**Background**

A toy brand that supplies large retail chains needs a nano quadcopter: a palm-sized radio-controlled toy with four rotors, for flying indoors. The chains review the range every year, so supply has to stay steady and bought parts should be catalogue types. The brand already has the hand transmitter and the USB charging lead. The maker assembles circuit boards and has a small plastics shop.

**Goals**

- Hover for at least 4 minutes on a full charge, and still climb when the cell is half empty.
- Show the pilot at a glance which end is the nose.
- Recharge within an hour.
- Survive a fall of 1 m. The airframe, standing on its own feet, bears 40 N on its middle.
- Come through a jammed rotor without burning out a motor.
- Let a repair bench change a motor or the cell with a soldering iron and bare hands, breaking nothing.

**Constraints**

- 200,000 a year.
- Mass up to 14 g.
- Within a 75 mm square and 30 mm of height, with the rotors in any position.
- Dry indoor use at room temperature.
- Control at 30 m from the brand's 2.4 GHz transmitter.
- Charging through the brand's lead: 5 V, 0.5 A, with a 2.0 mm barrel plug for a 0.6 mm pin.
- Assembly is by hand at benches with small presses and soldering irons. There are no screwdriving or glue-curing stations.
- Moulds for pieces used several times in each craft run many cavities, and have no room for side slides.

# The design

**Lift first**

At this size every tenth of a gram comes out of the climb, so I start with the rotors. Four discs in a 75 mm square, a few millimetres apart, can be about 34 mm across. I compare that with 30 mm.

With a thrust coefficient of 0.061, a 30 mm rotor at 47,000 rpm (783 turns a second) gives 0.061 × 1.2 × 783² × 0.03⁴ = 0.036 N, or about 3.7 g. Four lift 14.8 g. If I hold the craft to 12.5 g, hover needs 47,000 × √(12.5/14.8), about 43,200 rpm.

A 34 mm rotor would hover on less power, but with the same gap between discs it moves each axis 2.8 mm further out. That raises the stress at the arm roots by about a fifth, and they turn out to be the tightest place in the structure. I take 30 mm rotors on a 35.5 mm square. The discs stay 5.5 mm apart and sweep 65.5 mm.

I allow 0.2 mN m for each rotor at 47,000 rpm. A 6 × 12 mm coreless brushed motor with a fast winding gives 0.5 mN m an amp and has 2 ohms. With 0.04 A for its own friction it draws about 0.44 A, and it needs about 3.3 V. The half-empty cell gives 3.7 V, less 1.76 A × 0.25 ohm in cell, fuse and switch, which also leaves about 3.3 V. That works, with nothing in hand at full throttle.

Brushless motors would last longer, but each needs six transistors where a brushed one needs one. A reducer would add two gears and a second shaft at each corner. The propeller therefore goes straight on the 0.8 mm shaft, and the motor's two bronze bushes carry it.

In hover each motor takes 3.0 V and 0.38 A, 4.6 W for all four. With the electronics that is 1.4 A from the cell. A 100 mAh cell lasts 0.1/1.4 h, or 4.3 minutes. A larger cell would add mass that the motors have to lift, so I stop there until the rotors get their rings, which call for 120 mAh. Motors weigh 5.4 g and the cell 2.9 g, which leaves about 4 g for everything else.

**The board as the airframe**

The electronics need a board of roughly 22 mm square anyway. One option is to put it in a moulded frame. Nylon has about an eighth of the stiffness of FR4, so its arms must be twice as thick and weigh 1.2 times as much. It also needs a tray for the board and eight long motor leads. Extending the board itself to the motors removes the tray and turns most of the leads' length into tracks. The maker's main trade is boards, so I do that.

The board is 1 mm FR4, 46 mm square over its corners. Each arm is two struts 2.4 mm wide with an opening between them. They brace each other in the plane of the board and give each motor lead a strut of its own.

With 40 N on the middle, each foot pushes up with 10 N, 13.3 mm from the strut roots. The stress is 10 × 13.3 / 2 / (2.4 × 1²/6), about 170 MPa. Struts 1.6 mm wide would see 250 MPa, and more in a fall. FR4 bears around 350 MPa along its weave, but is weaker at 45 degrees to it, which is how the arms leave the board. The boards therefore lie turned 45 degrees in their panel, and the weave runs along the struts. A 1.6 mm board would bring the stress to about 65 MPa and add 1 g, nearly half of my 2.3 g of spare lift. I stay at 1 mm and will break some boards to find the limit.

**Holding a motor without screws or glue**

Glueing the can into the board would rule out changing it. A single cup from below would leave only friction to hold the motor when someone pulls off a propeller. So I use two nylon mouldings, a cap above the board and a foot below.

The cap's 7.3 mm spigot is pressed into a 7.2 mm hole. Two ribs 5.8 mm apart, in cap and foot alike, grip the 6 mm can. The foot slides up until its collar bears under the board, so a landing goes from floor to foot to board. The can has 0.4 mm free above it and isn't squeezed lengthwise.

Two straps on the cap pass through notches in the board and snap under lugs on the foot, with a 0.4 mm catch. Lifting one strains it by about 1.5 × 0.63 × 0.4 / 4.5² = 1.9%, which nylon takes. The catch slopes at 12 degrees and locks itself only while friction exceeds tan 12° = 0.21. That is close for nylon on nylon, so the ribs' grip matters too.

Caps and feet are needed 800,000 times a year each. Both come from two-plate moulds without slides, with 3 degrees of lean on the shut-offs.

**Propellers over the canopy**

Seen from above, the discs overlap the canopy's corners. A tall hub, 8.15 mm, lifts the blades more than 1 mm clear of it. The plain bore is 0.75 mm, held to ±0.03 mm, so it always grips the shaft. The peak torque of 0.6 mN m needs only 1.5 N at the shaft's surface. Two moulds, one for each hand, run in white for the nose and red for the tail.

The canopy is a nylon shell with a 0.65 mm wall. Four claws reach through the arm openings and hook under the struts. Its side windows and claws need a slide at each flank, which is acceptable for a mould that makes one piece per craft.

**Power, wires and the jam**

The slide switch is rated 0.3 A and full throttle takes 1.8 A, so the switch only works a transistor. Shunts let the controller hold one motor to 1.25 A and all four to 2.4 A, under the cell's 2.5 A. It stops all four when one stays over 0.8 A for 0.2 s. In that time 1.25² × 2 × 0.2 = 0.6 J warms 0.17 g of copper by about 10 °C.

The charger gives 180 mA, within the cell's 2C rating. The barrel socket sits on a tongue of the board behind the canopy. Each motor's two leads leave through a slit in the foot and rise to pads under the struts. The cell's three leads drop into plated holes at the tail. The aerial is a 30 mm wire, a quarter wave, laid beside the cell.

**Assembly and repair**

The board is reflowed with its chips, socket and switch. Then the caps are pressed in, the motors are pushed up into them, and their eight leads are soldered. The feet slide on over the leads, since their slits are open to the rim. Two cell pads follow, nylon cores with a thin adhesive film below and foam tape above. Then come the aerial, the cell and the canopy, and the propellers go on last.

To change a motor, pull the propeller, lift two straps, draw off the foot and unsolder two leads. To reach the cell, turn the blades fore and aft, out of the canopy's way, and spread its flanks by their tabs. I estimate 5 N and 1.6 mm a side. The cell then peels off its tape and three leads are unsoldered.

**Check against the brief**

- Size: met, 65.5 mm square and 23.4 mm high, or about 69 mm square with the rings below.
- Mass: about 12.5 g as modelled. The rings below add 0.45 g and the larger cell 0.6 g, which makes about 13.6 g. That leaves 0.4 g for the rings' stays, a roomier canopy, and the solder and small parts that aren't modelled. The masses of solder and small parts have to be added up from the parts list before the rings are drawn, and the whole is to be weighed against the 14 g.
- Hover for 4 minutes: 4.3 by calculation, but only if nearly the whole charge is usable. To be tested. The rings below add 0.45 g, which leaves 4.3 × (12.5/12.95)^1.5 = 4.1 minutes, and less with their stays, so the cell must then grow to 120 mAh, under a roomier canopy that still clears the blades. At 14 g that gives 4.3 × 1.2 × (12.5/14)^1.5 = 4.4 minutes, if the voltage lasts. The motors then need 3.2 V, and 1.7 A × 0.25 ohm is lost on the way, so hover ends at about 3.6 V in the cell, where 12.5 g would hold out to 3.4 V. I have to read the charge left at 3.6 V from the cell's discharge curve; if it is too much, the motors need a faster winding.
- Climb on a half-empty cell: 14.8 g of lift for 12.5 g by calculation, or for up to 14 g with the rings and the larger cell. The thrust coefficient is an estimate, and the drag of arms and holders in the downwash isn't counted. At 14 g only 6% is spare, which that drag could use up, so I must work it out before release and, if need be, save mass or change the winding. To be tested.
- Nose visible: met, by propeller colour.
- Recharge within an hour: 100 mAh at 180 mA takes 33 minutes plus the taper, about 45 in all. A larger cell takes longer, at 120 mAh 45 × 1.2 = 54 minutes. To be tested.
- Charging lead: met, with a 2.0 × 0.6 socket rated 5 V and 0.5 A.
- 40 N on the airframe: about 170 MPa at the strut roots, against 350 along the weave. To be tested. The canopy is meant for a 10 N finger, so the load must not go through its roof.
- Fall of 1 m: the struts hold by calculation, but this is still the weakest point. To be tested. The middle of the craft, about 5.1 g, brings 0.05 J. If the struts take all of it, they see about 66 N and 270 MPa against 350. Struts 1.6 mm wide would see about 330 MPa, and at 45 degrees to the weave they would break. With the larger cell the middle weighs 5.7 g, and 270 × √(5.7/5.1) is about 290 MPa. All this is for a flat landing on four feet. Landings on one foot, or upside down on the propeller hubs, are still to be calculated, and may call for wider struts or stronger straps. The cell may also flatten its foam, and on foam alone it would touch the chips. A dented pouch can burn, so each pad has a nylon core 1.1 mm thick, 0.2 mm taller than the chips, under 0.4 mm of foam tape.
- Jammed rotor: the circuit allows for it, but it depends on firmware. To be tested.
- Control at 30 m: to be tested with the canopy on.
- Motor and cell changes: every joint can be undone, but whether bare hands can lift the 0.4 mm catches and peel the cell off without damage is to be tested, as is the straps' hold.
- Dry indoor use: nothing needs a seal, but the motors' heat isn't shown. In hover 0.38² × 2 = 0.29 W warms each winding, and the nylon holder bares little of the can, mainly at four windows, the straps' eyes and a slit. The temperature over a whole flight is to be measured, and the windows enlarged if it is too high.
- Volume and assembly: the processes suit 200,000 a year. There are no screws or curing glue, and no slides in the moulds for caps, feet, propellers and pad cores.
- Catalogue parts: met for the controller and the switch, missed for the motion sensor and the radio chip. These two are no longer recommended for new designs, so their supply must be secured or newer ones chosen, and a newer radio has to understand the brand's transmitter. The motor's fast winding, the cell with its thermistor lead and the low socket are still to be confirmed with suppliers.

The rotors have no guards, and that is a miss. Four rings of 1 mm square nylon, 32 mm across, would weigh 0.45 g before any stays, and the climb has to give that up, since bare tips at 74 m/s can cut a finger or hurt an eye. They widen the craft to about 69 mm and reach over the canopy, so they must come off by hand to let it out. I still have to work out stays that keep the rings off the tips, survive a fall and fit into the 0.4 g that is left.

The 120 mAh cell belongs to the same work. It is about 3 mm longer, and its upper corners would come through the canopy's nose, so the canopy has to be drawn anew beneath blades and rings.

The model that follows has neither the rings nor the larger cell, and I won't release it before both are in.

design.py (build123d, millimetres) builds the pieces and their assembly, and ends with product, the parts list, where each made piece names the folder of its shop programs. Its other words: bodies: what moves as one, the first standing still; joins: how the copies of a body hold; joints: a tree, each at 0 in the pose drawn; holds_by: the pair that keeps a setting, or hand, or load; stops: copies that meet at the end of a range; cables: drawn only; order: each copy with the way it comes from, and how far; show: about six seconds of the product at work; yearly: how many are made in a year; spec: the ratings, loads, sizes and flows of such a product; drives: what moves each axis; balances: it walks, flies, swims or balances; tolerances: datums, sizes and fits that matter, by piece.

FILE: design.py
"""Nano quadcopter whose circuit board is the airframe. The nose (white propellers) points to -x.

Each 30 mm rotor has 16 mm of pitch, takes 0.2 mN m and lifts 3.7 g or more at 47,000 rpm, which full throttle still gives on a half-empty cell.
The 12.5 g craft hovers at about 43,000 rpm, for four minutes or more.
Each cap's spigot is pressed into the board and its motor into the cap. The foot is pressed onto the motor until its collar bears under the board,
and two straps catch it; a landing goes from that collar straight into the board. 
To change a motor, pull its propeller, lift the two straps, draw the foot off and unsolder two leads.
To reach the cell, spread the canopy's flanks by their tabs: 5 N and 1.6 mm a side free all four barbs."""
import functools
import math

from build123d import *


# ---------------------------------------------------------------- layout
ROTOR_XY = 17.75  # rotor axes from the centre, both ways
FOOT_H = 7.6  # floor to the board's underside
BOARD_T = 1  # ordered to +-0.05, which the play of the holders' catches takes up
DECK = FOOT_H + BOARD_T  # the board's top face
MOTOR_SEAT = 1.7  # floor to the motor's lower rim
PLAY = 0.2  # behind the canopy's barbs, and beside the straps
DRAFT, SHUT_OFF = 1, 3  # on walls; wherever a mould's steel closes on steel
# name: side in x, side in y, turn seen from above (1 is anticlockwise), blade angle at rest
ROTORS = {"front left": (-1, -1, -1, -50.5), "front right": (-1, 1, 1, 32.5),
          "rear right": (1, 1, -1, -39.5), "rear left": (1, -1, 1, 42.5)}

# ---------------------------------------------------------------- frame board
BOARD_HALF = 23
PLATE_HALF = 10.9  # centre plate
TONGUE_END, TONGUE_HALF = 20.9, 4.3  # carries the charging jack
BAY_X, BAY_Y = 7.2, 6.5  # inner corner of each arm's opening
STRUT_W = 2.4  # for a fall of 1 m; the boards lie turned 45 degrees in their panel, so that the weave runs along the struts
SIDE_STRUT = ((6.298, 10.362), 49)  # centre line of the strut at the flank: a point at its root, angle
END_STRUT = ((10.975, 5.66), 43.5)  # the same for the strut at nose or tail
STRUT_L = 9.6  # root to the bend into the motor ring
LOBE_FLAT = 8.4  # straight edge from each outer corner
RING_R = 5.5  # motor ring, toward the opening
MOTOR_HOLE = 7.2  # takes the cap's spigot
NOTCH_R = 4.6  # way for the cap's straps
CELL_HOLES, CELL_HOLE_D = [(13.4, -2.7), (13.4, 2.7)], 0.7  # plus, minus
THERMISTOR_AT, THERMISTOR_HOLE_D = (13.4, 0), 0.5  # the cell's third lead
AERIAL_AT, AERIAL_HOLE_D = (11.6, 3.1), 0.6

# ---------------------------------------------------------------- motor holder
SOCKET_D, MOUTH_D = 6.05, 6.1  # clear of the 6 mm can
RIB_D, RIB_W, RIB_LEAD = 5.8, 0.6, 1.2  # two ribs grip the can
LEAD_IN = 0.2
CAP_H, CAP_ROOF = 6.1, 0.6  # the roof stands 0.4 clear of the can, so that the flange seats on the board
CAP_D, CAP_TOP_D, CAP_SHOULDER = 7.2, 6.2, 4.8
FLANGE_D, FLANGE_T = 9, 0.8
SPIGOT_D, SPIGOT_L, SPIGOT_ARC = MOTOR_HOLE + 0.1, 0.9, 90  # two arcs, pressed into the board and backed by the can
CAP_HOLE = 2.6  # clears the motor's bearing nose
VENT_W, VENT_R, VENT_SILL, VENT_TURN = 2.2, 2.7, 3.6, 15  # four windows in the shoulder
# direction from the arm: width of that strap's eye; they differ, so that cap and foot fit one way round only
EYES = {0: 2.3, 180: 1.7}
EYE_SILL, EYE_TOP = -4.5, 1.3  # the eye in each strap runs up into the wall
STRAP_R, STRAP_OUTER_R, STRAP_LEG, STRAP_L = 3.9, 4.45, 0.65, 5.3
CATCH, CATCH_SLOPE, CATCH_PLAY = 0.4, 12, 0.15  # each sill snaps in under its lug with this play, on a slope that locks itself
LUG_R, LUG_LAND, LUG_PLAY = STRAP_R + CATCH, 0.35, 0.25
LUG_Z = DECK + EYE_SILL + CATCH_PLAY  # the lugs' catching faces
FOOT_D, FOOT_SOLE_D, FOOT_FLOOR = 7.35, 6.8, 0.7
COLLAR_D, COLLAR_T, COLLAR_ARC = 8.6, 0.6, 100  # two arcs, which bear under the board
WELL_D = 5  # room for the leads under the motor
SLIT_W, SLIT_TURN = 1.3, 48  # the leads' slit, beside the inner strap

# ---------------------------------------------------------------- propeller
ROTOR_D = 30
HUB_D, HUB_H, HUB_ROUND = 3.15, 8.15, 1.1
HUB_GAP = 0.4 + CATCH_PLAY  # over the cap, when the bore's end stands on the shaft's tip; a knock may push motor and foot down onto the sills
BORE_D, BORE_BAND = 0.75, 0.03  # a plain press fit on the 0.8 mm shaft, and its tolerance each way
BLADE_Z = 6.2  # above the hub's lower face
BLADE_T, BLADE_EDGE = 0.6, 0.3  # least wall that nylon fills
CAMBER = 0.035
# radius, chord, pitch angle, sweep toward the leading edge
BLADE = [(0.6, 2, 27, 0), (2, 2.3, 25, -0.1), (3.6, 3.1, 21.5, -0.1), (5.6, 3.95, 18, 0), (8, 4.4, 15, 0.05),
         (10.4, 4.25, 13, 0.15), (12.4, 3.5, 12, 0.2), (13.8, 2.55, 11.5, 0.2), (14.6, 1.65, 11, 0.15), (ROTOR_D / 2, 0.7, 11, 0.1)]

# ---------------------------------------------------------------- canopy (heights above the board)
CANOPY_WALL = 0.65
# height, nose, tail, half width, fullness (2 is an ellipse)
CANOPY = [(-2.8, -15.3, 15.9, 9.3, 6.4), (0, -15.1, 15.7, 9.15, 6.2), (3, -14.7, 15.5, 9, 5.8), (5.5, -14, 15.3, 8.8, 5.4),
          (7.5, -12.9, 15, 8.5, 5), (9, -11.4, 14.4, 8, 4.7), (10.2, -9.3, 12.9, 7.2, 4.4), (11.1, -6.9, 10.1, 5.9, 4),
          (11.7, -4.5, 7, 4.3, 3.4), (12.05, -2.2, 4.2, 2.5, 2.8), (12.2, -0.2, 2.1, 0.9, 2.4)]
# openings from above: floor height, corners (x, y, radius); each has its twin on the other side
ROOF_OPENINGS = [
    (7, [(-12, 1.7, 0.25), (-1.5, 1.9, 1.2), (2.7, 5.4, 0.25), (-2.5, 5.1, 8), (-7, 3.9, 8)]),
    (7, [(1.7, 2.2, 0.3), (4.4, 2.3, 3), (7, 3.6, 4), (10.3, 4.2, 0.45), (9.8, 5.5, 0.45), (6.6, 5.2, 4)]),
    (6.7, [(-10.8, 4.2, 0.4), (-11, 6.2, 0.4), (-12.4, 6.6, 0.3), (-13.6, 3.7, 0.3)]),
    (8.2, [(9.4, 7, 1), (11.7, 5.7, 2), (13.4, 5, 0.5), (13.7, 9.5, 0.3), (9.4, 9.5, 0.3)])]
TAIL_OPENING = (7.7, [(12.6, 0, 4), (13.3, 3.6, 0.8), (16.5, 3.2, 0.3), (16.5, -3.2, 0.3), (13.3, -3.6, 0.8)])
# openings from the side: how near the middle they reach, corners (x, height, radius); the right flank mirrors the left
FLANK_OPENINGS = [
    (3, [(-7.9, 9.3, 0.8), (-4.6, 10.05, 8), (-0.1, 10.4, 0.8), (-2.5, 2.4, 0.7), (-6.1, 2.4, 0.7)]),
    (3, [(0.7, 10.3, 0.7), (5.7, 10.2, 0.7), (5.1, 4.6, 0.6), (2.7, 4.9, 0.9)]),
    (3, [(6.4, 9.9, 0.3), (10.2, 9.5, 2), (13.6, 8.3, 0.6), (14.1, 3, 0.9), (11.7, 3.3, 1), (10.1, 6.2, 4)]),
    (3, [(-12.4, 5.9, 0.4), (-12.9, 3.2, 0.5), (-16, 3.4, 0.3), (-16, 5.2, 0.3)])]
SKIRT = 0.9  # the flank ends this far above the board
CHIN_X, CHIN = -13, 2.2  # ahead of the struts the nose is cut up to this height
TAB_X, TAB_W, TAB_LIFT = 7.1, 1.8, 0.1  # finger tabs; they end above the board, and pass over the struts when the flanks are spread
NOSE_CLAW_X, TAIL_CLAW_X = 10.6, 10.7  # each claw stands 0.1 from its strut
CLAW_W, CLAW_DROP, CLAW_ROOT = 1.05, 2.5, 1.4
BARB = 0.85  # reaches under the end struts' slanting edges, and is free after 0.9 of spread
KEY_Y, KEY_W, KEY_DROP = TONGUE_HALF + 0.1, 1.5, 0.9  # two keys under the tail wall straddle the tongue, and slide along it as the flanks spread

# ---------------------------------------------------------------- coreless motor 6 x 12 (front face at z = 0)
MOTOR_D, MOTOR_L, CAN_WALL = 6, 12, 0.25
SHAFT_D, SHAFT_OUT = 0.8, 5
NOSE_D, NOSE_H = 2.2, 0.5  # the front bearing's nose
TUBE_D, TUBE_END = 2, -8.4
BUSH_D, BUSH_L, BUSH_PLAY = 1.6, 1.2, 0.04
MAGNET_D, MAGNET_L = 4, 6.5
WINDING_D, WINDING_T, WINDING_TOP = 5.1, 0.3, -0.9
DISC_TOP, DISC_T, COMMUTATOR_D = -8.6, 0.6, 1.4
END_CAP_H, END_CAP_FLOOR, END_CAP_BORE = 2.2, 0.7, 4.4
BRUSH_T, BRUSH_W, BRUSH_Z = 0.1, 0.6, -10.4
MOTOR_LEAD_D, LEAD_PAD_AT = 0.6, 7.4  # lead; its pad, along the strut
# by the rotor's turn: the strut and colour of its plus lead, then of its minus lead
MOTOR_LEADS = {-1: ((SIDE_STRUT, "red"), (END_STRUT, "blue")), 1: ((END_STRUT, "white"), (SIDE_STRUT, "black"))}

# ---------------------------------------------------------------- electrics
VOLTS, MOTOR_AMPS, ROTOR_RPM = 3.7, 0.44, 47000  # at full throttle
CELL_AMPS, LIMIT_AMPS = 2.5, 2.4  # the cell's rating; what the controller lets the four motors take together
CHIP_W, CHIP_H, CONTROLLER_H = 4, 0.9, 0.55  # 4 x 4 QFN packages
CONTROLLER_AT, SENSOR_AT, RADIO_AT = (-5.8, 0), (0, 0), (6.1, 0.9)
PAD_L, PAD_W, PAD_T, PAD_R = 13, 3.3, 1.5, 0.5  # two pads, each a hard core under foam tape, hold the cell 0.6 clear of the chips
CORE_T = 1.1  # taller than the chips, which the cell can't touch even when the foam is flat
PAD_X, PAD_Y = 0.2, 6.15  # on bare lanes of the board
CELL_L, CELL_W, CELL_T, CELL_R, CELL_X = 17, 14, 7.5, 1, 1.1  # size 751417, with room under the canopy to swell
CELL_Z = DECK + PAD_T
TAPE_LAP, TAPE_OUT, TAPE_W, TAPE_H = 2.6, 3.7, 10.6, 2.8
CELL_LEAD_D, THERMISTOR_LEAD_D = 0.8, 0.6
JACK_X, JACK_L, JACK_W, JACK_H, JACK_SHEET = 15.9, 6.1, 3.8, 2.8, 0.2
JACK_NOSE_D, JACK_NOSE_L = 2.6, 1.7
JACK_BORE, JACK_PIN = 2.05, 0.6  # for a 2.0 x 0.6 DC barrel plug
JACK_TAB, JACK_TAB_X, JACK_PIN_TAB_X = 1.4, 3.7, 1  # solder tabs
SWITCH_X, SWITCH_L, SWITCH_W, SWITCH_H = -8.9, 6.7, 2.6, 1.4  # under the nose
SWITCH_PEG_Y, SWITCH_PEG_HOLE = 1.5, 0.9
SLIDER_W, SLIDER_T, SLIDER_OUT, SWITCH_TRAVEL = 1.3, 0.7, 1.5, 1.5
AERIAL_D, AERIAL_BEND = 0.5, 1.5
AERIAL_WAY = [(9.8, 7.6), (-9.5, 7.6), (-12.5, 4)]  # a quarter wave, under the canopy

MOTOR_TOP = MOTOR_SEAT + MOTOR_L
HUB_Z = DECK + CAP_H + HUB_GAP
BORE_L = MOTOR_TOP + SHAFT_OUT - HUB_Z

BASE = (Align.CENTER, Align.CENTER, Align.MIN)
HANGING = (Align.CENTER, Align.CENTER, Align.MAX)


def lean(height, draft=DRAFT):
    """How far a drafted wall of this height leans."""
    return height * math.tan(math.radians(draft))


def strap_width(eye):
    """At its root."""
    return eye + 2 * STRAP_LEG + 2 * lean(-EYE_SILL, SHUT_OFF)


def rounded(corners):
    """A flat face through corners (u, v, radius)."""
    face = Face(Wire.make_polygon([(u, v) for u, v, _ in corners]))
    for u, v, radius in corners:
        face = face.fillet_2d(radius, [face.vertices().sort_by_distance((u, v, 0))[0]])
    return face if face.normal_at().Z > 0 else -face


def on_strut(strut, along, aside=0):
    """A point on a strut of the rear right arm: along its centre line, and to the left of it."""
    (x, y), angle = strut
    c, s = math.cos(math.radians(angle)), math.sin(math.radians(angle))
    return x + along * c - aside * s, y + along * s + aside * c


def strut_edge(strut, side, x=None, y=None):
    """Where a strut's left (1) or right (-1) edge crosses the given x or y."""
    u, v = on_strut(strut, 0, side * STRUT_W / 2)
    slope = math.tan(math.radians(strut[1]))
    return (x, v + (x - u) * slope) if y is None else (u + (y - v) / slope, y)


def station(name, z=0):
    """A rotor's place, with its x axis along the arm toward the centre."""
    sx, sy = ROTORS[name][:2]
    return Location((sx * ROTOR_XY, sy * ROTOR_XY, z), (0, 0, math.degrees(math.atan2(-sy, -sx))))


# ================================================================ made pieces
def make_frame_board():
    half = STRUT_W / 2
    arm = [(*strut_edge(SIDE_STRUT, 1, y=PLATE_HALF), 2), (*on_strut(SIDE_STRUT, STRUT_L, half), 5),
           (BOARD_HALF - LOBE_FLAT, BOARD_HALF, 4), (BOARD_HALF, BOARD_HALF, 0.8), (BOARD_HALF, BOARD_HALF - LOBE_FLAT, 4),
           (*on_strut(END_STRUT, STRUT_L, -half), 5)]
    nose = [(-x, y, r) for x, y, r in [*arm, (*strut_edge(END_STRUT, -1, x=PLATE_HALF), 1.5)]]
    tail = [*arm, (*strut_edge(END_STRUT, -1, y=TONGUE_HALF), 0.6), (TONGUE_END, TONGUE_HALF, 0.6)]
    right = nose[::-1] + tail
    with BuildSketch() as opening:
        Polygon((BAY_X, BAY_Y), strut_edge(END_STRUT, 1, y=BAY_Y), on_strut(END_STRUT, STRUT_L, half),
                on_strut(SIDE_STRUT, STRUT_L, -half), strut_edge(SIDE_STRUT, -1, x=BAY_X), align=None)
        with Locations((ROTOR_XY, ROTOR_XY)):
            Circle(RING_R, mode=Mode.SUBTRACT)
        fillet(opening.vertices(), 0.6)
        mirror(about=Plane.XZ)
        mirror(about=Plane.YZ)
    with BuildSketch() as seat:
        for turn, eye in EYES.items():
            Rectangle(2 * NOTCH_R, strap_width(eye) + 2 * PLAY, rotation=turn, align=(Align.MIN, Align.CENTER))
        Circle(NOTCH_R, mode=Mode.INTERSECT)
        fillet(seat.vertices().filter_by(lambda v: abs(v.X) > 1 and abs(v.Y) > 1), 0.5)
        Circle(MOTOR_HOLE / 2)
    with BuildPart() as board:
        with BuildSketch():
            add(rounded(right + [(x, -y, r) for x, y, r in right[::-1]]))
            add(opening.sketch, mode=Mode.SUBTRACT)
            with Locations(*map(station, ROTORS)):
                add(seat.sketch, mode=Mode.SUBTRACT)
        extrude(amount=BOARD_T)
        with Locations(*CELL_HOLES):
            Hole(CELL_HOLE_D / 2)
        with Locations(THERMISTOR_AT):
            Hole(THERMISTOR_HOLE_D / 2)
        with Locations(AERIAL_AT):
            Hole(AERIAL_HOLE_D / 2)
        with Locations((SWITCH_X, -SWITCH_PEG_Y), (SWITCH_X, SWITCH_PEG_Y)):
            Hole(SWITCH_PEG_HOLE / 2)
    return board.part


def grip_ribs(root, mouth, turn):
    """Two ribs from a socket's end to its mouth, where they taper out. The can bends the wall into an oval, which strains it by about 1%."""
    outward, back = math.copysign(1, mouth - root), MOUTH_D / 2 + 0.05
    with BuildPart() as ribs:
        with BuildSketch(Plane.XZ.rotated((0, 0, turn))):
            Polygon((RIB_D / 2, root), (RIB_D / 2, mouth - outward * RIB_LEAD), (back, mouth - outward * LEAD_IN), (back, root), align=None)
            mirror(about=Plane.YZ)
        extrude(amount=RIB_W / 2, both=True)
    return ribs.part


def cap_bore():
    """The room for the motor inside the cap."""
    ceiling = CAP_H - CAP_ROOF
    with BuildPart() as bore:
        with BuildSketch(Plane.XZ) as section:
            Polygon((0, -SPIGOT_L), (MOUTH_D / 2 + LEAD_IN / 2, -SPIGOT_L), (MOUTH_D / 2, LEAD_IN - SPIGOT_L), (SOCKET_D / 2, ceiling),
                    (CAP_HOLE / 2, ceiling), (CAP_HOLE / 2, CAP_H), (0, CAP_H), align=None)
            fillet(section.vertices().sort_by_distance((SOCKET_D / 2, ceiling, 0))[0], 0.7)
        revolve(axis=Axis.Z)
        add(grip_ribs(ceiling, -SPIGOT_L, 90 + VENT_TURN), mode=Mode.SUBTRACT)
    return bore.part


def cap_vents():
    """Four notches in the shoulder, through which the can shows."""
    with BuildPart() as vents:
        with BuildSketch(Plane.XY.offset(VENT_SILL)):
            with PolarLocations(VENT_R + 1, 4, 45 + VENT_TURN):
                RectangleRounded(2, VENT_W, 0.3)
        extrude(amount=CAP_H - VENT_SILL + 0.5, taper=-SHUT_OFF)
        fillet(vents.edges().group_by(Axis.Z)[0], 0.2)
    return vents.part


def catch_prism(outline, turn):
    """A prism through a strap, which rises outward at the catch's slope. outline: its section at the sill's inner edge."""
    way = Vector(1, 0, lean(1, CATCH_SLOPE))
    with BuildPart() as prism:
        with BuildSketch(Plane(way * -STRAP_R / 2 + (STRAP_R, 0, 0), (0, 1, 0), (1, 0, 0))):
            add(outline)
        extrude(amount=FLANGE_D / 2, dir=way)
    return prism.part.rotate(Axis.Z, turn)


def cap_eyes():
    """The eyes of both straps, open upward through the flange."""
    eyes = []
    for turn, eye in EYES.items():
        root = strap_width(eye) / 2 - STRAP_LEG
        with BuildSketch() as outline:
            Polygon((0, EYE_SILL), (eye / 2, EYE_SILL), (root, 0), (root, EYE_TOP), (0, EYE_TOP), align=None)
            mirror(about=Plane.YZ)
            fillet(outline.vertices().group_by(Axis.Y)[0], 0.15)
            fillet(outline.vertices().group_by(Axis.Y)[-1], 0.3)
        eyes.append(catch_prism(outline.sketch, turn))
    return eyes


def make_motor_cap():
    """Stands on the board (z = 0) with its spigot in the hole; two straps reach through it and snap over the foot's lugs."""
    with BuildPart() as straps:
        for turn, eye in EYES.items():
            with BuildSketch(Plane.YZ.rotated((0, 0, turn))):
                Trapezoid(strap_width(eye), STRAP_L, 90 - SHUT_OFF, rotation=180, align=(Align.CENTER, Align.MIN))
            extrude(amount=FLANGE_D)
        with BuildSketch(Plane.XZ) as section:
            Polygon((MOUTH_D / 2, 0), (STRAP_R - lean(-EYE_SILL), 0), (STRAP_R + lean(0.3), EYE_SILL - 0.3), (STRAP_R + LEAD_IN, -STRAP_L),
                    (STRAP_OUTER_R - lean(STRAP_L), -STRAP_L), (STRAP_OUTER_R, 0), (MOUTH_D / 2, FLANGE_T), align=None)
            fillet(section.vertices().sort_by_distance((STRAP_R, 0, 0))[0], 0.3)
        revolve(axis=Axis.Z, mode=Mode.INTERSECT)
    with BuildPart() as cap:
        with BuildSketch(Plane.XZ) as section:
            Polygon((0, 0), (FLANGE_D / 2, 0), (FLANGE_D / 2 - lean(FLANGE_T), FLANGE_T), (CAP_D / 2, FLANGE_T),
                    (CAP_D / 2 - lean(CAP_SHOULDER - FLANGE_T) / 2, CAP_SHOULDER), (CAP_TOP_D / 2, CAP_H), (0, CAP_H), align=None)
            fillet([v for v in section.vertices() if v.X > 1 and v.Y > 0.1], 0.3)
        revolve(axis=Axis.Z)
        for side in (90, 270):  # the spigot
            with BuildSketch(Plane.XZ.rotated((0, 0, side - SPIGOT_ARC / 2))):
                Polygon((RIB_D / 2, 0), (RIB_D / 2, -SPIGOT_L), (SPIGOT_D / 2 - LEAD_IN, -SPIGOT_L), (SPIGOT_D / 2, 0.3 - SPIGOT_L), (SPIGOT_D / 2, 0), align=None)
            revolve(axis=Axis.Z, revolution_arc=SPIGOT_ARC)
        add(straps.part)
        add([cap_bore(), cap_vents(), *cap_eyes()], mode=Mode.SUBTRACT)
    return cap.part


def foot_bore():
    """The room for the motor and its leads inside the foot."""
    with BuildPart() as bore:
        with BuildSketch(Plane.XZ) as section:
            Polygon((0, FOOT_FLOOR), (WELL_D / 2 - 0.3, FOOT_FLOOR), (WELL_D / 2, MOTOR_SEAT), (SOCKET_D / 2, MOTOR_SEAT),
                    (MOUTH_D / 2, FOOT_H - LEAD_IN), (MOUTH_D / 2 + LEAD_IN / 2, FOOT_H), (0, FOOT_H), align=None)
            fillet(section.vertices().sort_by_distance((WELL_D / 2, FOOT_FLOOR, 0))[0], 0.5)
        revolve(axis=Axis.Z)
        add(grip_ribs(MOTOR_SEAT, FOOT_H, 90), mode=Mode.SUBTRACT)
    return bore.part


def flared(width, bottom):
    """An outline that widens from this height to beyond the foot's rim."""
    top = width / 2 + lean(DECK - bottom, SHUT_OFF)
    with BuildSketch() as outline:
        Polygon((-width / 2, bottom), (width / 2, bottom), (top, DECK), (-top, DECK), align=None)
    return outline.sketch


def lead_slit():
    """Open to the rim: the foot slides on straight, over leads that are already soldered."""
    outline = flared(SLIT_W, FOOT_FLOOR)
    with BuildPart() as slit:
        with BuildSketch(Plane.YZ.rotated((0, 0, SLIT_TURN))) as section:
            add(outline)
            fillet(section.vertices().group_by(Axis.Y)[0], 0.3)
        extrude(amount=COLLAR_D)
    return slit.part


def lug_prisms():
    """What lies between each lug's sides, above its catching face."""
    return [catch_prism(flared(eye - LUG_PLAY, LUG_Z), turn) for turn, eye in EYES.items()]


def make_motor_foot():
    """Stands on the floor (z = 0); its collar bears against the board's underside."""
    prisms = lug_prisms()
    with BuildPart() as lugs:  # round like the straps, each with a long lead-in ramp
        add(prisms)
        with BuildSketch(Plane.XZ):
            Polygon((0, 0), (LUG_R, 0), (LUG_R, LUG_Z + LUG_LAND), (FOOT_D / 2, FOOT_H), (0, FOOT_H), align=None)
        revolve(axis=Axis.Z, mode=Mode.INTERSECT)
    with BuildPart() as foot:
        with BuildSketch(Plane.XZ) as section:
            Polygon((0, 0), (FOOT_SOLE_D / 2, 0), (FOOT_D / 2 - lean(FOOT_H - MOTOR_SEAT), MOTOR_SEAT), (FOOT_D / 2, FOOT_H), (0, FOOT_H), align=None)
            fillet([v for v in section.vertices() if v.X > 1 and v.Y < MOTOR_SEAT + 0.1], 0.7)
        revolve(axis=Axis.Z)
        for side in (90, 270):  # the collar
            with BuildSketch(Plane.XZ.rotated((0, 0, side - COLLAR_ARC / 2))):
                Polygon((SOCKET_D / 2, FOOT_H - 3 * COLLAR_T), (COLLAR_D / 2 - lean(COLLAR_T), FOOT_H - COLLAR_T), (COLLAR_D / 2, FOOT_H), (SOCKET_D / 2, FOOT_H), align=None)
            revolve(axis=Axis.Z, revolution_arc=COLLAR_ARC)
        add(lugs.part)
        add([foot_bore(), lead_slit()], mode=Mode.SUBTRACT)
    return foot.part


def blade_plane(radius, pitch, sweep):
    """The plane of a blade section: its x runs along the chord to the leading edge."""
    return Plane((radius, sweep, BLADE_Z), (0, math.cos(math.radians(pitch)), math.sin(math.radians(pitch))), (1, 0, 0))


def blade_section(radius, chord, pitch, sweep):
    """A cambered section with upright lands at both edges, on which the mould parts."""
    plane, land = blade_plane(radius, pitch, sweep), Vector(0, 0, BLADE_EDGE / 2)
    thick = min(BLADE_T, BLADE_EDGE + 0.15 * chord)
    tail, nose = (plane.from_local_coords((side * chord / 2, 0)) for side in (-1, 1))
    back, face = (plane.from_local_coords((0, CAMBER * chord + side * thick / 2)) for side in (1, -1))
    return Face(Wire([Edge.make_spline([tail + land, back, nose + land]), Edge.make_line(nose + land, nose - land),
                      Edge.make_spline([nose - land, face, tail - land]), Edge.make_line(tail - land, tail + land)]))


@functools.cache
def make_propeller_ccw():
    """Lifts when it turns anticlockwise, seen from above."""
    with BuildPart() as blade:
        loft([blade_section(*row) for row in BLADE])
    with BuildPart() as propeller:
        with BuildSketch(Plane.XZ) as hub:
            Polygon((0, 0), (HUB_D / 2 - 0.06, 0), (HUB_D / 2, BLADE_Z - 0.9), (HUB_D / 2, HUB_H), (0, HUB_H), align=None)
            fillet(hub.vertices().sort_by_distance((HUB_D / 2, HUB_H, 0))[0], HUB_ROUND)
        revolve(axis=Axis.Z)
        with PolarLocations(0, 2):
            add(blade.part)
        Cylinder(BORE_D / 2, BORE_L, align=BASE, mode=Mode.SUBTRACT)
        Cone(BORE_D / 2 + LEAD_IN, BORE_D / 2, LEAD_IN, align=BASE, mode=Mode.SUBTRACT)
    return propeller.part


@functools.cache
def make_propeller_cw():
    return mirror(make_propeller_ccw(), about=Plane.XZ)


def contour(height, nose, tail, half, fullness):
    """One level of the canopy: an oval with full corners."""
    turns = [(math.cos(k * math.tau / 32), math.sin(k * math.tau / 32)) for k in range(32)]
    reach = [(abs(c) ** fullness + abs(s) ** fullness) ** (-1 / fullness) for c, s in turns]
    points = [Vector((nose + tail) / 2 + (tail - nose) / 2 * r * c, half * r * s, height) for (c, s), r in zip(turns, reach)]
    return Face(Wire([Edge.make_spline(points, periodic=True, parameters=list(range(33)))]))


@functools.cache
def canopy_body(wall=0):
    """The canopy as a solid; with wall, the room inside it."""
    rows = []
    for k, (height, *sides, fullness) in enumerate(CANOPY):
        below, above = CANOPY[max(k - 1, 0)], CANOPY[min(k + 1, len(CANOPY) - 1)]
        slopes = [math.atan2(above[0] - below[0], abs(above[i] - below[i])) for i in (1, 2, 3)]
        drop = wall * math.cos(slopes[2])
        inset = [max(wall - drop * math.cos(s), 0) / math.sin(s) for s in slopes]
        rows.append((height - drop, sides[0] + inset[0], sides[1] - inset[1], sides[2] - inset[2], fullness))
    with BuildPart() as body:
        loft([contour(*row) for row in rows])
    return body.part


def roof_openings():
    """Eyes, slits and vents that open upward."""
    twins = [(floor, [(x, side * y, r) for x, y, r in corners]) for floor, corners in ROOF_OPENINGS for side in (1, -1)]
    return [extrude(Plane.XY.offset(floor) * rounded(corners), CANOPY[-1][0] + 1 - floor) for floor, corners in [*twins, TAIL_OPENING]]


def flank_openings(side, reach=12):
    """The windows of one flank."""
    return [extrude(Plane.XZ.offset(-side * near) * rounded(corners), reach - near, dir=(0, side, 0)) for near, corners in FLANK_OPENINGS]


def tail_keys():
    """Two tapered bars; where they cross the tail wall, it reaches down beside the tongue."""
    with BuildPart() as keys:
        with BuildSketch(Plane.YZ.offset(CANOPY[1][2] - 2)):
            with Locations(*[(side * (KEY_Y + KEY_W / 2), -KEY_DROP / 2) for side in (-1, 1)]):
                Trapezoid(KEY_W, KEY_DROP, 80, rotation=180)
        extrude(amount=8)
    return keys.part


def rim_edge(claw_x):
    """The lower edge of a flank from the skirt outward: a tab, then a claw."""
    tab_end, claw_end, catch = TAB_X + TAB_W, claw_x + CLAW_W, -BOARD_T - PLAY
    return [(TAB_X - 0.4, SKIRT), (TAB_X, SKIRT - 0.4), (TAB_X, TAB_LIFT), (tab_end - 0.3, TAB_LIFT), (tab_end, TAB_LIFT + 0.3),
            (tab_end + 0.1, CLAW_ROOT - 0.3), (tab_end + 0.4, CLAW_ROOT), (claw_x - 0.3, CLAW_ROOT), (claw_x, CLAW_ROOT - 0.3),
            (claw_x + 0.3, 0.4 - CLAW_DROP), (claw_x + 0.6, -CLAW_DROP), (claw_end, -CLAW_DROP), (claw_end + BARB, catch - 0.35), (claw_end + BARB, catch),
            (claw_end, catch), (claw_end, 0)]


def under_rim():
    """All below the canopy's lower edge: it leaves the skirt, four tabs, four claws and two keys."""
    chin = [(CHIN_X, 0), (CHIN_X - 0.5, 0.4), (CHIN_X - 1.1, CHIN - 0.3), (CHIN_X - 1.5, CHIN), (-18, CHIN), (-18, -4)]
    keys = tail_keys()
    with BuildPart() as under:
        with BuildSketch(Plane.XZ) as side:
            Polygon((18, -4), (18, 0), *rim_edge(TAIL_CLAW_X)[::-1], *[(-x, z) for x, z in rim_edge(NOSE_CLAW_X)], *chin, align=None)
            fillet(side.vertices().filter_by(lambda v: v.Y > 0.2 or -4 < v.Y < -1.6 or abs(v.X) < NOSE_CLAW_X), 0.25)
        extrude(amount=12, both=True)
        add(keys, mode=Mode.SUBTRACT)
    return under.part


@functools.cache
def make_canopy():
    """Rests on the end struts and the tongue (z = 0)."""
    cuts = [under_rim(), *roof_openings(), *flank_openings(1), *flank_openings(-1)]
    outside, room = canopy_body(), canopy_body(CANOPY_WALL)
    with BuildPart() as canopy:
        add(outside)
        add(cuts[0], mode=Mode.SUBTRACT)
        add(room, mode=Mode.SUBTRACT)
        for opening in cuts[1:]:
            add(opening, mode=Mode.SUBTRACT)
    return canopy.part


def make_pad_core():
    """Stuck to the board with a thin adhesive film."""
    with BuildPart() as core:
        with BuildSketch():
            RectangleRounded(PAD_L, PAD_W, PAD_R)
        extrude(amount=CORE_T, taper=DRAFT)
    return core.part


def make_cell_pad():
    with BuildPart() as pad:
        with BuildSketch():
            RectangleRounded(PAD_L, PAD_W, PAD_R)
        extrude(amount=PAD_T - CORE_T)
    return pad.part


# ================================================================ bought motor
def sleeve(outer, inner, top, length):
    with BuildPart() as part:
        with BuildSketch(Plane.XY.offset(top)):
            Circle(outer / 2)
            Circle(inner / 2, mode=Mode.SUBTRACT)
        extrude(amount=-length)
    return part.part


def make_motor_can():
    with BuildPart() as can:
        Cylinder(MOTOR_D / 2, MOTOR_L, align=HANGING)
        fillet(can.edges().sort_by(Axis.Z)[-1], 0.45)
        offset(amount=-CAN_WALL, openings=can.faces().sort_by(Axis.Z)[0])
        Hole(TUBE_D / 2, 1)
    return can.part


def make_motor_tube():
    nose, stem = sleeve(NOSE_D, BUSH_D, NOSE_H, NOSE_H), sleeve(TUBE_D, BUSH_D, 0, -TUBE_END)
    with BuildPart() as tube:
        add([nose, stem])
    return tube.part


def make_motor_bush():
    return sleeve(BUSH_D, SHAFT_D + BUSH_PLAY, BUSH_L, BUSH_L)


def make_motor_magnet():
    return sleeve(MAGNET_D, TUBE_D, TUBE_END + 0.3 + MAGNET_L, MAGNET_L)


def make_motor_winding():
    return sleeve(WINDING_D, WINDING_D - 2 * WINDING_T, WINDING_TOP, WINDING_TOP - DISC_TOP + DISC_T)


def make_motor_commutator():
    with BuildPart() as commutator:
        with Locations((0, 0, DISC_TOP)):
            Cylinder(WINDING_D / 2 - WINDING_T, DISC_T, align=HANGING)
            Cylinder(COMMUTATOR_D / 2, DISC_TOP - BRUSH_Z + BRUSH_W, align=HANGING)
            Hole(SHAFT_D / 2)
    return commutator.part


def make_motor_shaft():
    with BuildPart() as shaft:
        with Locations((0, 0, SHAFT_OUT)):
            Cylinder(SHAFT_D / 2, SHAFT_OUT + MOTOR_L - END_CAP_FLOOR - BUSH_PLAY, align=HANGING)
        chamfer(shaft.edges().filter_by(GeomType.CIRCLE), 0.1)
    return shaft.part


def make_motor_end_cap():
    with BuildPart() as cap:
        with Locations((0, 0, -MOTOR_L)):
            Cylinder(MOTOR_D / 2 - CAN_WALL, END_CAP_H, align=BASE)
        with Locations((0, 0, END_CAP_FLOOR - MOTOR_L)):
            Cylinder(END_CAP_BORE / 2, END_CAP_H, align=BASE, mode=Mode.SUBTRACT)
    return cap.part


def make_motor_brush():
    with BuildPart() as brush:
        with Locations((-0.5, COMMUTATOR_D / 2, BRUSH_Z)):
            Box(END_CAP_BORE, BRUSH_T, BRUSH_W, align=(Align.MIN, Align.MIN, Align.CENTER))
        Cylinder(END_CAP_BORE / 2, MOTOR_L, align=HANGING, mode=Mode.INTERSECT)
    return brush.part


# ================================================================ bought electrics
def make_chip(height=CHIP_H):
    with BuildPart() as chip:
        Box(CHIP_W, CHIP_W, height, align=BASE)
    return chip.part


def make_cell():
    with BuildPart() as cell:
        Box(CELL_L, CELL_W, CELL_T, align=BASE)
        fillet(cell.edges(), CELL_R)
        with Locations((0, -CELL_W / 2, 3), (0, CELL_W / 2, 3)):  # edges of the folded seams
            Box(CELL_L - 4, 0.3, 0.15, mode=Mode.SUBTRACT)
    return cell.part


def make_cell_tape():
    """Polyimide tape round the tabs and the protection board."""
    cell, end = make_cell(), CELL_L / 2
    with BuildPart() as tape:
        for x in (end - TAPE_LAP, end - 0.6):
            with BuildSketch(Plane.YZ.offset(x)):
                with Locations((0, CELL_T / 2)):
                    RectangleRounded(CELL_W + 0.1, CELL_T + 0.1, CELL_R)
        with BuildSketch(Plane.YZ.offset(end + 0.4)):
            with Locations((0, CELL_T / 2 + 0.1)):
                RectangleRounded(CELL_W - 0.9, CELL_T - 1.2, 1.4)
        with BuildSketch(Plane.YZ.offset(end + TAPE_OUT)):
            with Locations((0, CELL_T / 2 + 1)):
                RectangleRounded(TAPE_W, TAPE_H, 1.2)
        loft(ruled=True)
        add(cell, mode=Mode.SUBTRACT)
    return tape.part


def make_jack_shell():
    """Folded shell with the sleeve's spring tongue in its top and a solder tab at each side."""
    with BuildPart() as shell:
        with BuildSketch(Plane.YZ) as section:
            Rectangle(JACK_W, JACK_H, align=(Align.CENTER, Align.MIN))
            fillet(section.vertices().group_by(Axis.Y)[-1], 0.35)
            Rectangle(JACK_W - 2 * JACK_SHEET, JACK_H - JACK_SHEET, align=(Align.CENTER, Align.MIN), mode=Mode.SUBTRACT)
        extrude(amount=JACK_L)
        with BuildSketch(Plane.XY.offset(JACK_H)):
            with Locations((JACK_L / 2, 0)):
                Rectangle(JACK_L - 1.6, JACK_W - 1.2)
            Polygon((1.3, -0.7), (JACK_L, -0.7), (JACK_L, 0.9), (3.2, 0.5), (1.3, 0), align=None, mode=Mode.SUBTRACT)
        extrude(amount=-JACK_SHEET, mode=Mode.SUBTRACT)
        with Locations(*[(JACK_TAB_X, side * (JACK_W + JACK_TAB) / 2, 0) for side in (-1, 1)]):
            Box(JACK_TAB, JACK_TAB, JACK_SHEET, align=BASE)
        with Locations((JACK_PIN_TAB_X, -JACK_W / 2, 0)):
            Box(JACK_TAB + 0.4, 4 * JACK_SHEET, 0.8, align=BASE, mode=Mode.SUBTRACT)
    return shell.part


def make_jack_core():
    """Insulator with the nose, the centre pin and that pin's solder tab."""
    mouth = Plane((JACK_L + JACK_NOSE_L, 0, JACK_NOSE_D / 2), z_dir=(-1, 0, 0))
    with BuildPart() as core:
        Box(JACK_L, JACK_W - 2 * JACK_SHEET, JACK_H - JACK_SHEET, align=(Align.MIN, Align.CENTER, Align.MIN))
        with BuildSketch(mouth):
            Circle(JACK_NOSE_D / 2 - 0.02)
        extrude(amount=JACK_NOSE_L)
        with BuildSketch(mouth):
            Circle(JACK_BORE / 2)
        extrude(amount=JACK_L, mode=Mode.SUBTRACT)
        with BuildSketch(mouth.offset(1)):
            Circle(JACK_PIN / 2)
        extrude(amount=JACK_L - 1)
        with Locations((JACK_PIN_TAB_X, JACK_SHEET - JACK_W / 2, 0)):
            Box(JACK_TAB - 0.4, JACK_TAB + JACK_SHEET, JACK_SHEET, align=(Align.CENTER, Align.MAX, Align.MIN))
    return core.part


def make_switch_body():
    """Hangs under the board (z = 0); two pegs locate it."""
    with BuildPart() as body:
        Box(SWITCH_W, SWITCH_L, SWITCH_H, align=HANGING)
        with Locations((0, 0, -SWITCH_H / 2)):
            Box(SWITCH_W - 1.2, 2 * SLIDER_W + SWITCH_TRAVEL, SLIDER_T + 0.1, mode=Mode.SUBTRACT)
            Box(SWITCH_W, SLIDER_W + SWITCH_TRAVEL, SLIDER_T + 0.1, align=(Align.MAX, Align.CENTER, Align.CENTER), mode=Mode.SUBTRACT)
        with Locations((0, -SWITCH_PEG_Y), (0, SWITCH_PEG_Y)):
            Cylinder(SWITCH_PEG_HOLE / 2 - 0.07, 0.5, align=BASE)
    return body.part


def make_switch_slider():
    with BuildPart() as slider:
        Box(SWITCH_W - 1.3, 2 * SLIDER_W, SLIDER_T)
        Box(SWITCH_W / 2 + SLIDER_OUT, SLIDER_W, SLIDER_T, align=(Align.MAX, Align.CENTER, Align.CENTER))
    return slider.part


def make_aerial():
    """Soldered into the board (top face at z = 0), and laid forward beside the cell, stuck on the right pad."""
    level = PAD_T + AERIAL_D / 2
    with BuildPart() as aerial:
        with BuildLine() as path:
            FilletPolyline((*AERIAL_AT, -BOARD_T), *[(x, y, level) for x, y in (AERIAL_AT, *AERIAL_WAY)], radius=AERIAL_BEND)
        with BuildSketch(Plane.XY.offset(-BOARD_T)):
            with Locations(AERIAL_AT):
                Circle(AERIAL_D / 2)
        sweep(path=path.line)
    return aerial.part


def hub(name):
    sx, sy, _, angle = ROTORS[name]
    return Location((sx * ROTOR_XY, sy * ROTOR_XY, HUB_Z), (0, 0, angle))

if __name__ == "__main__":
    cap, foot, can, tube, bush, magnet = make_motor_cap(), make_motor_foot(), make_motor_can(), make_motor_tube(), make_motor_bush(), make_motor_magnet()
    winding, commutator, shaft, end_cap, brush = make_motor_winding(), make_motor_commutator(), make_motor_shaft(), make_motor_end_cap(), make_motor_brush()
    motors = [station(name, MOTOR_TOP) for name in ROTORS]
    assembly = Compound(children=[
        Location((0, 0, FOOT_H)) * make_frame_board(),  # Frame board-1
        Location((0, 0, DECK)) * make_canopy(),  # Canopy-1
        *[station(name, DECK) * cap for name in ROTORS],  # Motor cap
        *[station(name) * foot for name in ROTORS],  # Motor foot
        hub("front left") * make_propeller_cw(),  # White propeller CW-1
        hub("front right") * make_propeller_ccw(),  # White propeller CCW-1
        hub("rear right") * make_propeller_cw(),  # Red propeller CW-1
        hub("rear left") * make_propeller_ccw(),  # Red propeller CCW-1
        *[place * can for place in motors],  # Motor can
        *[place * tube for place in motors],  # Motor tube
        *[place * Location((0, 0, z)) * bush for place in motors for z in (NOSE_H - BUSH_L, TUBE_END)],  # Motor bush
        *[place * magnet for place in motors],  # Motor magnet
        *[place * end_cap for place in motors],  # Motor end cap
        *[place * Rotation(0, 0, turn) * brush for place in motors for turn in (0, 180)],  # Motor brush
        *[place * shaft for place in motors],  # Motor shaft
        *[place * commutator for place in motors],  # Motor commutator
        *[place * winding for place in motors],  # Motor winding
        Location((*CONTROLLER_AT, DECK)) * make_chip(CONTROLLER_H),  # Controller-1
        Location((*SENSOR_AT, DECK)) * make_chip(),  # Motion sensor-1
        Location((*RADIO_AT, DECK)) * make_chip(),  # Radio-1
        *[Location((PAD_X, side * PAD_Y, DECK)) * make_pad_core() for side in (-1, 1)],  # Pad core
        *[Location((PAD_X, side * PAD_Y, DECK + CORE_T)) * make_cell_pad() for side in (-1, 1)],  # Cell pad
        Location((CELL_X, 0, CELL_Z)) * make_cell(),  # Cell-1
        Location((CELL_X, 0, CELL_Z)) * make_cell_tape(),  # Cell tape-1
        Location((JACK_X, 0, DECK)) * make_jack_shell(),  # Jack shell-1
        Location((JACK_X, 0, DECK)) * make_jack_core(),  # Jack core-1
        Location((SWITCH_X, 0, FOOT_H)) * make_switch_body(),  # Switch body-1
        Location((SWITCH_X, -SWITCH_TRAVEL / 2, FOOT_H - SWITCH_H / 2)) * make_switch_slider(),  # Switch slider-1
        Location((0, 0, DECK)) * make_aerial(),  # Aerial-1
    ])

# The usual 6 x 12 can with a fast winding: 2 ohms, 70,000 rpm free, 0.5 mN m an amp. Hover takes 3.0 V and 0.38 A, and 47,000 rpm 3.3 V.
# Behind the 0.25 ohm of cell, fuse and switch, four lift 17 g on a full cell, 14.8 g on a half-empty one, and 12.5 g until it is down to 3.4 V.
MOTOR = f"coreless motor {MOTOR_D} x {MOTOR_L}, shaft {SHAFT_D} x {SHAFT_OUT}, {VOLTS} V, 70000 rpm free, {MOTOR_AMPS} A at {ROTOR_RPM} rpm"
CELL = "lithium polymer pouch cell 751417, 3.7 V, 100 mAh, 25C, for 2C charging, with protection board, 10k thermistor and three leads"
JACK = "DC barrel socket 2.0 x 0.6, surface mount, 5 V 0.5 A"
SWITCH = "slide switch SPDT PCM12, surface mount, 6 V 0.3 A"
PROPELLERS = ["White propeller CW-1", "White propeller CCW-1", "Red propeller CW-1", "Red propeller CCW-1"]
NUMBERED = list(enumerate(ROTORS, 1))


def turning(n):
    return [f"Motor shaft-{n}", f"Motor commutator-{n}", f"Motor winding-{n}"]


def standing(n):
    return [f"Motor {part}-{n}" for part in ("can", "tube", "magnet", "end cap")] + [f"Motor {part}-{k}" for part in ("bush", "brush") for k in (2 * n - 1, 2 * n)]


def motor_lead(name, strut, colour):
    """From the end cap, out through the foot's slit and up to a pad under the strut; the lead to the far strut passes in front of the inner strap."""
    sx, sy = ROTORS[name][:2]
    side = sx * sy * (1 if strut is END_STRUT else -1)
    x, y = on_strut(strut, LEAD_PAD_AT)
    aside = side * MOTOR_LEAD_D / 2
    way = [((-0.8, aside, MOTOR_SEAT), (1, 0, -0.7)), ((1.4, aside, 1.1), (1, 0, 0)), ((3.3, aside, 1.2), (1, 0, 0.2))]
    way += [((5.3, 0, 3.6), (0.4, -0.3, 1))] if side > 0 else [((4.9, -1.9, 2.2), (0.2, -1, 0.45)), ((3.6, -4.3, 3.9), (-0.65, -0.7, 0.6))]
    place = Plane(station(name) * Rotation(0, 0, SLIT_TURN))
    points = [["frame", list(place.from_local_coords(spot)), list(place.from_local_coords(heading) - place.origin)] for spot, heading in way]
    return {"d": MOTOR_LEAD_D, "finish": f"{colour} plastic", "through": [*points, ["frame", [sx * x, sy * y, FOOT_H], [0, 0, 1]]]}


def cell_lead(hole, d, colour, out, aside, up):
    """From under the cell's taped end, in a slack bow, down through its plated hole; it is soldered from below."""
    start = [CELL_X + CELL_L / 2 + out, aside, CELL_Z + up]
    return {"d": d, "finish": f"{colour} plastic",
            "through": [["frame", start, [1, math.copysign(0.3, hole[1] - aside), -0.3]], ["frame", [*hole, DECK], [0, 0, -1]]]}


def spin(front_left, front_right, rear_right, rear_left):
    """Turns of each rotor since the start, each in its own direction."""
    return {name: 360 * turns * ROTORS[name][2] for name, turns in zip(ROTORS, (front_left, front_right, rear_right, rear_left))}


product = {
    "name": "Nano quadcopter",
    "yearly": 200000,
    "pieces": {
        "Frame board": {"folder": "frame_board", "material": "FR4", "finish": "#d8261c plastic"},  # red solder mask, with bare routed edges
        "Canopy": {"folder": "canopy", "material": "PA6", "finish": "black plastic"},
        "Motor cap": {"folder": "motor_cap", "material": "PA6", "finish": "#e2231a plastic"},
        "Motor foot": {"folder": "motor_foot", "material": "PA6", "finish": "#e2231a plastic"},
        "White propeller CW": {"folder": "propeller_cw", "material": "PA6", "finish": "white plastic"},
        "White propeller CCW": {"folder": "propeller_ccw", "material": "PA6", "finish": "white plastic"},
        "Red propeller CW": {"folder": "propeller_cw", "material": "PA6", "finish": "#f03c1e plastic"},
        "Red propeller CCW": {"folder": "propeller_ccw", "material": "PA6", "finish": "#f03c1e plastic"},
        "Pad core": {"folder": "pad_core", "material": "PA6", "finish": "black plastic"},
        "Cell pad": {"folder": "cell_pad", "material": "foam", "finish": "black foam"},  # polyethylene foam with adhesive on both faces
        # From can to winding, these are the parts of one bought motor.
        "Motor can": {"bought": MOTOR, "material": "steel, nickel plated", "finish": "nickel", "grams": 0.48},
        "Motor tube": {"bought": MOTOR, "material": "brass", "finish": "brass", "grams": 0.08},
        "Motor bush": {"bought": MOTOR, "material": "sintered bronze", "finish": "bronze", "grams": 0.012},
        "Motor magnet": {"bought": MOTOR, "material": "neodymium magnet", "finish": "steel", "grams": 0.46},
        "Motor end cap": {"bought": MOTOR, "material": "nylon", "finish": "white plastic", "grams": 0.04},
        "Motor brush": {"bought": MOTOR, "material": "silver alloy", "finish": "gold"},
        "Motor shaft": {"bought": MOTOR, "material": "hardened stainless steel", "finish": "steel", "grams": 0.064},
        "Motor commutator": {"bought": MOTOR, "material": "plated segments on nylon", "finish": "brass", "grams": 0.02},
        "Motor winding": {"bought": MOTOR, "material": "copper", "finish": "copper", "grams": 0.17},
        "Controller": {"bought": "microcontroller STM32F031G4U6, QFN-28, 3 V", "material": "epoxy", "finish": "black plastic", "grams": 0.03},
        "Motion sensor": {"bought": "gyroscope and accelerometer chip MPU-6050, QFN-24, 3 V", "material": "epoxy", "finish": "black plastic", "grams": 0.04},
        "Radio": {"bought": "2.4 GHz radio chip nRF24L01P, QFN-20, 3 V", "material": "epoxy", "finish": "black plastic", "grams": 0.04},
        "Cell": {"bought": CELL, "material": "foil pouch, lithium polymer", "finish": "silver foil", "grams": 2.7},
        "Cell tape": {"bought": CELL, "material": "circuit board under polyimide tape", "finish": "#d99a14 plastic", "grams": 0.2},
        "Jack shell": {"bought": JACK, "material": "brass, nickel plated", "finish": "nickel", "grams": 0.09},
        "Jack core": {"bought": JACK, "material": "nylon with a brass pin", "finish": "black plastic", "grams": 0.08},
        "Switch body": {"bought": SWITCH, "material": "tinned steel", "finish": "zinc steel", "grams": 0.07},
        "Switch slider": {"bought": SWITCH, "material": "nylon", "finish": "black plastic", "grams": 0.01},
        "Aerial": {"bought": "insulated single-core wire 0.5 x 30, as a 2.4 GHz aerial", "material": "copper", "finish": "white plastic", "grams": 0.02},
    },
    "tolerances": {copy.removesuffix("-1"): {"features": [{"at": [0, 0, BORE_L / 2], "d": BORE_D, "size": [-BORE_BAND, BORE_BAND]}]} for copy in PROPELLERS},
    "bodies": {"frame": ["Frame board-1"], "slider": ["Switch slider-1"],
               **{f"{name} rotor": [*turning(n), PROPELLERS[n - 1]] for n, name in NUMBERED}},
    "joins": [
        *[[copy, "Frame board-1", "solder"] for copy in ("Controller-1", "Motion sensor-1", "Radio-1", "Jack shell-1", "Switch body-1", "Aerial-1")],
        *[[f"Pad core-{n}", "Frame board-1", "glue"] for n in (1, 2)],
        *[[f"Cell pad-{n}", copy, "glue"] for n in (1, 2) for copy in (f"Pad core-{n}", "Cell-1")],
        ["Aerial-1", "Cell pad-2", "glue"],
        ["Cell tape-1", "Cell-1", "glue"],
        ["Canopy-1", "Frame board-1", "snap"],
        *[[f"Motor cap-{n}", "Frame board-1", "press"] for n, _ in NUMBERED],
        *[[f"Motor can-{n}", f"Motor cap-{n}", "press"] for n, _ in NUMBERED],
        *[[f"Motor can-{n}", f"Motor foot-{n}", "press"] for n, _ in NUMBERED],
        *[[f"Motor foot-{n}", f"Motor cap-{n}", "snap"] for n, _ in NUMBERED],
        *[[PROPELLERS[n - 1], f"Motor shaft-{n}", "press"] for n, _ in NUMBERED]],
    "joints": [
        # The hinges turn both ways; each motor is driven one way only, as ROTORS says
        *[{"name": name, "type": "hinge", "on": "frame", "moves": f"{name} rotor", "at": list(station(name, MOTOR_TOP).position), "axis": [0, 0, 1]} for name in ROTORS],
        {"name": "power", "type": "slide", "on": "frame", "moves": "slider", "at": [SWITCH_X, 0, FOOT_H - SWITCH_H / 2], "axis": [0, 1, 0],
         "range": [0, SWITCH_TRAVEL], "holds_by": ["Switch body-1", "Switch slider-1"]}],
    "stops": [{"joint": "power", "at": end, "between": ["Switch slider-1", "Switch body-1"]} for end in (0, SWITCH_TRAVEL)],
    "drives": [{"joint": name, "by": [f"Motor can-{n}", f"Motor shaft-{n}"], "rated": 0.0002, "peak": 0.0006, "speed": ROTOR_RPM * 6, "brake": False} for n, name in NUMBERED],
    "balances": True,
    # CELL: 3.7 V, up to 2.5 A (25C); the red, black and yellow (thermistor) leads end in the plated holes BT1. The cell's own board cuts it off
    #   when it is empty or over-full, or above about 3 A.
    # VUSB: 5 V from the jack through D9, which blocks a reversed plug, and Q6, which opens above about 6 V.
    # BAT: CELL through the 3 A fuse F1. Charger U5 feeds it 180 mA, up to 4.2 V, while the thermistor reads 5 to 43 C.
    #   Lamp D11 burns while it charges, whatever the switch says; in flight the controller flashes it when the cell is low.
    # VMOT: BAT through load switch Q5, which the slide switch turns on and a plugged-in lead holds off (D10); 1.8 A at full throttle, 1.4 A in hover.
    #   It feeds motors, lamps and regulator.
    # +3V0: regulator U4, 30 mA, for the controller, the motion sensor (I2C) and the radio (SPI), all by tracks.
    # Motors 1 to 4: 0.44 A each at full throttle, switched by Q1 to Q4 (5.7 A) with diodes D1 to D4; two leads each to pads M1 to M4 under the struts.
    #   Shunts R22 to R25 give the controller each motor's current. It lets one take 1.25 A (the peak torque) and all four 2.4 A together,
    #   and stops them when one stays over 0.8 A for 0.2 s: a jammed winding warms by 10 C.
    # There are no brakes, encoders, fans or stop button: the slide switch cuts the drives. The firmware, which has to keep these limits and stop the motors
    #   after a crash or a lost radio link, is loaded through TP1 to TP4 and is no part of this design.
    "cables": [
        *[motor_lead(name, strut, colour) for name in ROTORS for strut, colour in MOTOR_LEADS[ROTORS[name][2]]],
        *[cell_lead(hole, CELL_LEAD_D, colour, 1.6, side * 4.4, 1.9) for hole, colour, side in zip(CELL_HOLES, ("red", "black"), (-1, 1))],
        cell_lead(THERMISTOR_AT, THERMISTOR_LEAD_D, "yellow", 1.6, 0.5, 1.8)],
    "order": [
        {"put": ["Frame board-1"]},  # the next three steps are the board's reflow, in its panel
        {"put": ["Controller-1", "Motion sensor-1", "Radio-1"], "from": [0, 0, 1], "travel": 5},
        {"put": ["Jack shell-1", "Jack core-1"], "from": [0, 0, 1], "travel": 5},
        {"put": ["Switch body-1", "Switch slider-1"], "from": [0, 0, -1], "travel": 5},
        {"put": [f"Motor cap-{n}" for n, _ in NUMBERED], "from": [0, 0, 1], "travel": 10},
        *[{"put": standing(n) + turning(n), "from": [0, 0, -1], "travel": 20} for n, _ in NUMBERED],  # leads toward the slit's place, and then soldered
        {"put": [f"Motor foot-{n}" for n, _ in NUMBERED], "from": [0, 0, -1], "travel": 10},  # the open slit passes over the leads
        {"put": ["Pad core-1", "Pad core-2"], "from": [0, 0, 1], "travel": 10},
        {"put": ["Cell pad-1", "Cell pad-2"], "from": [0, 0, 1], "travel": 10},
        {"put": ["Aerial-1"], "from": [0, 0, 1], "travel": 6},
        {"put": ["Cell-1", "Cell tape-1"], "from": [0, 0, 1], "travel": 15},
        {"put": ["Canopy-1"], "from": [0, 0, 1], "travel": 18},
        {"put": PROPELLERS, "from": [0, 0, 1], "travel": 10}],
    "show": [
        {"move": {"power": SWITCH_TRAVEL}, "seconds": 0.5}, {"light": True, "seconds": 0.5},
        {"move": spin(2, 2, 2, 2), "seconds": 1.2},  # spin up
        {"move": spin(7, 7, 7, 7), "seconds": 1.2, "steady": True},  # climb
        {"move": spin(10, 10, 12, 12), "seconds": 1, "steady": True},  # pitch forward: the rear pair runs faster
        {"move": spin(13, 15, 17, 15), "seconds": 1, "steady": True},  # roll left: the right pair runs faster
        {"move": spin(18, 18, 22, 18), "seconds": 1, "steady": True}],  # yaw: one diagonal runs faster
    "spec": {"grams": 12.5, "volts": VOLTS, "watts": 4.9, "run_hours": 0.07,  # in hover; full throttle takes 6 W
             "loads": [{"on": "Canopy-1", "newtons": 10, "way": [0, 0, -1]},  # a finger snaps the canopy on
                       {"on": "Motor cap-1", "newtons": 30, "way": [0, 0, -1]},  # a thumb pushes a holder home
                       {"on": "Motor can-1", "newtons": 10, "way": [0, 0, -1]}]},  # a propeller is pressed on
}
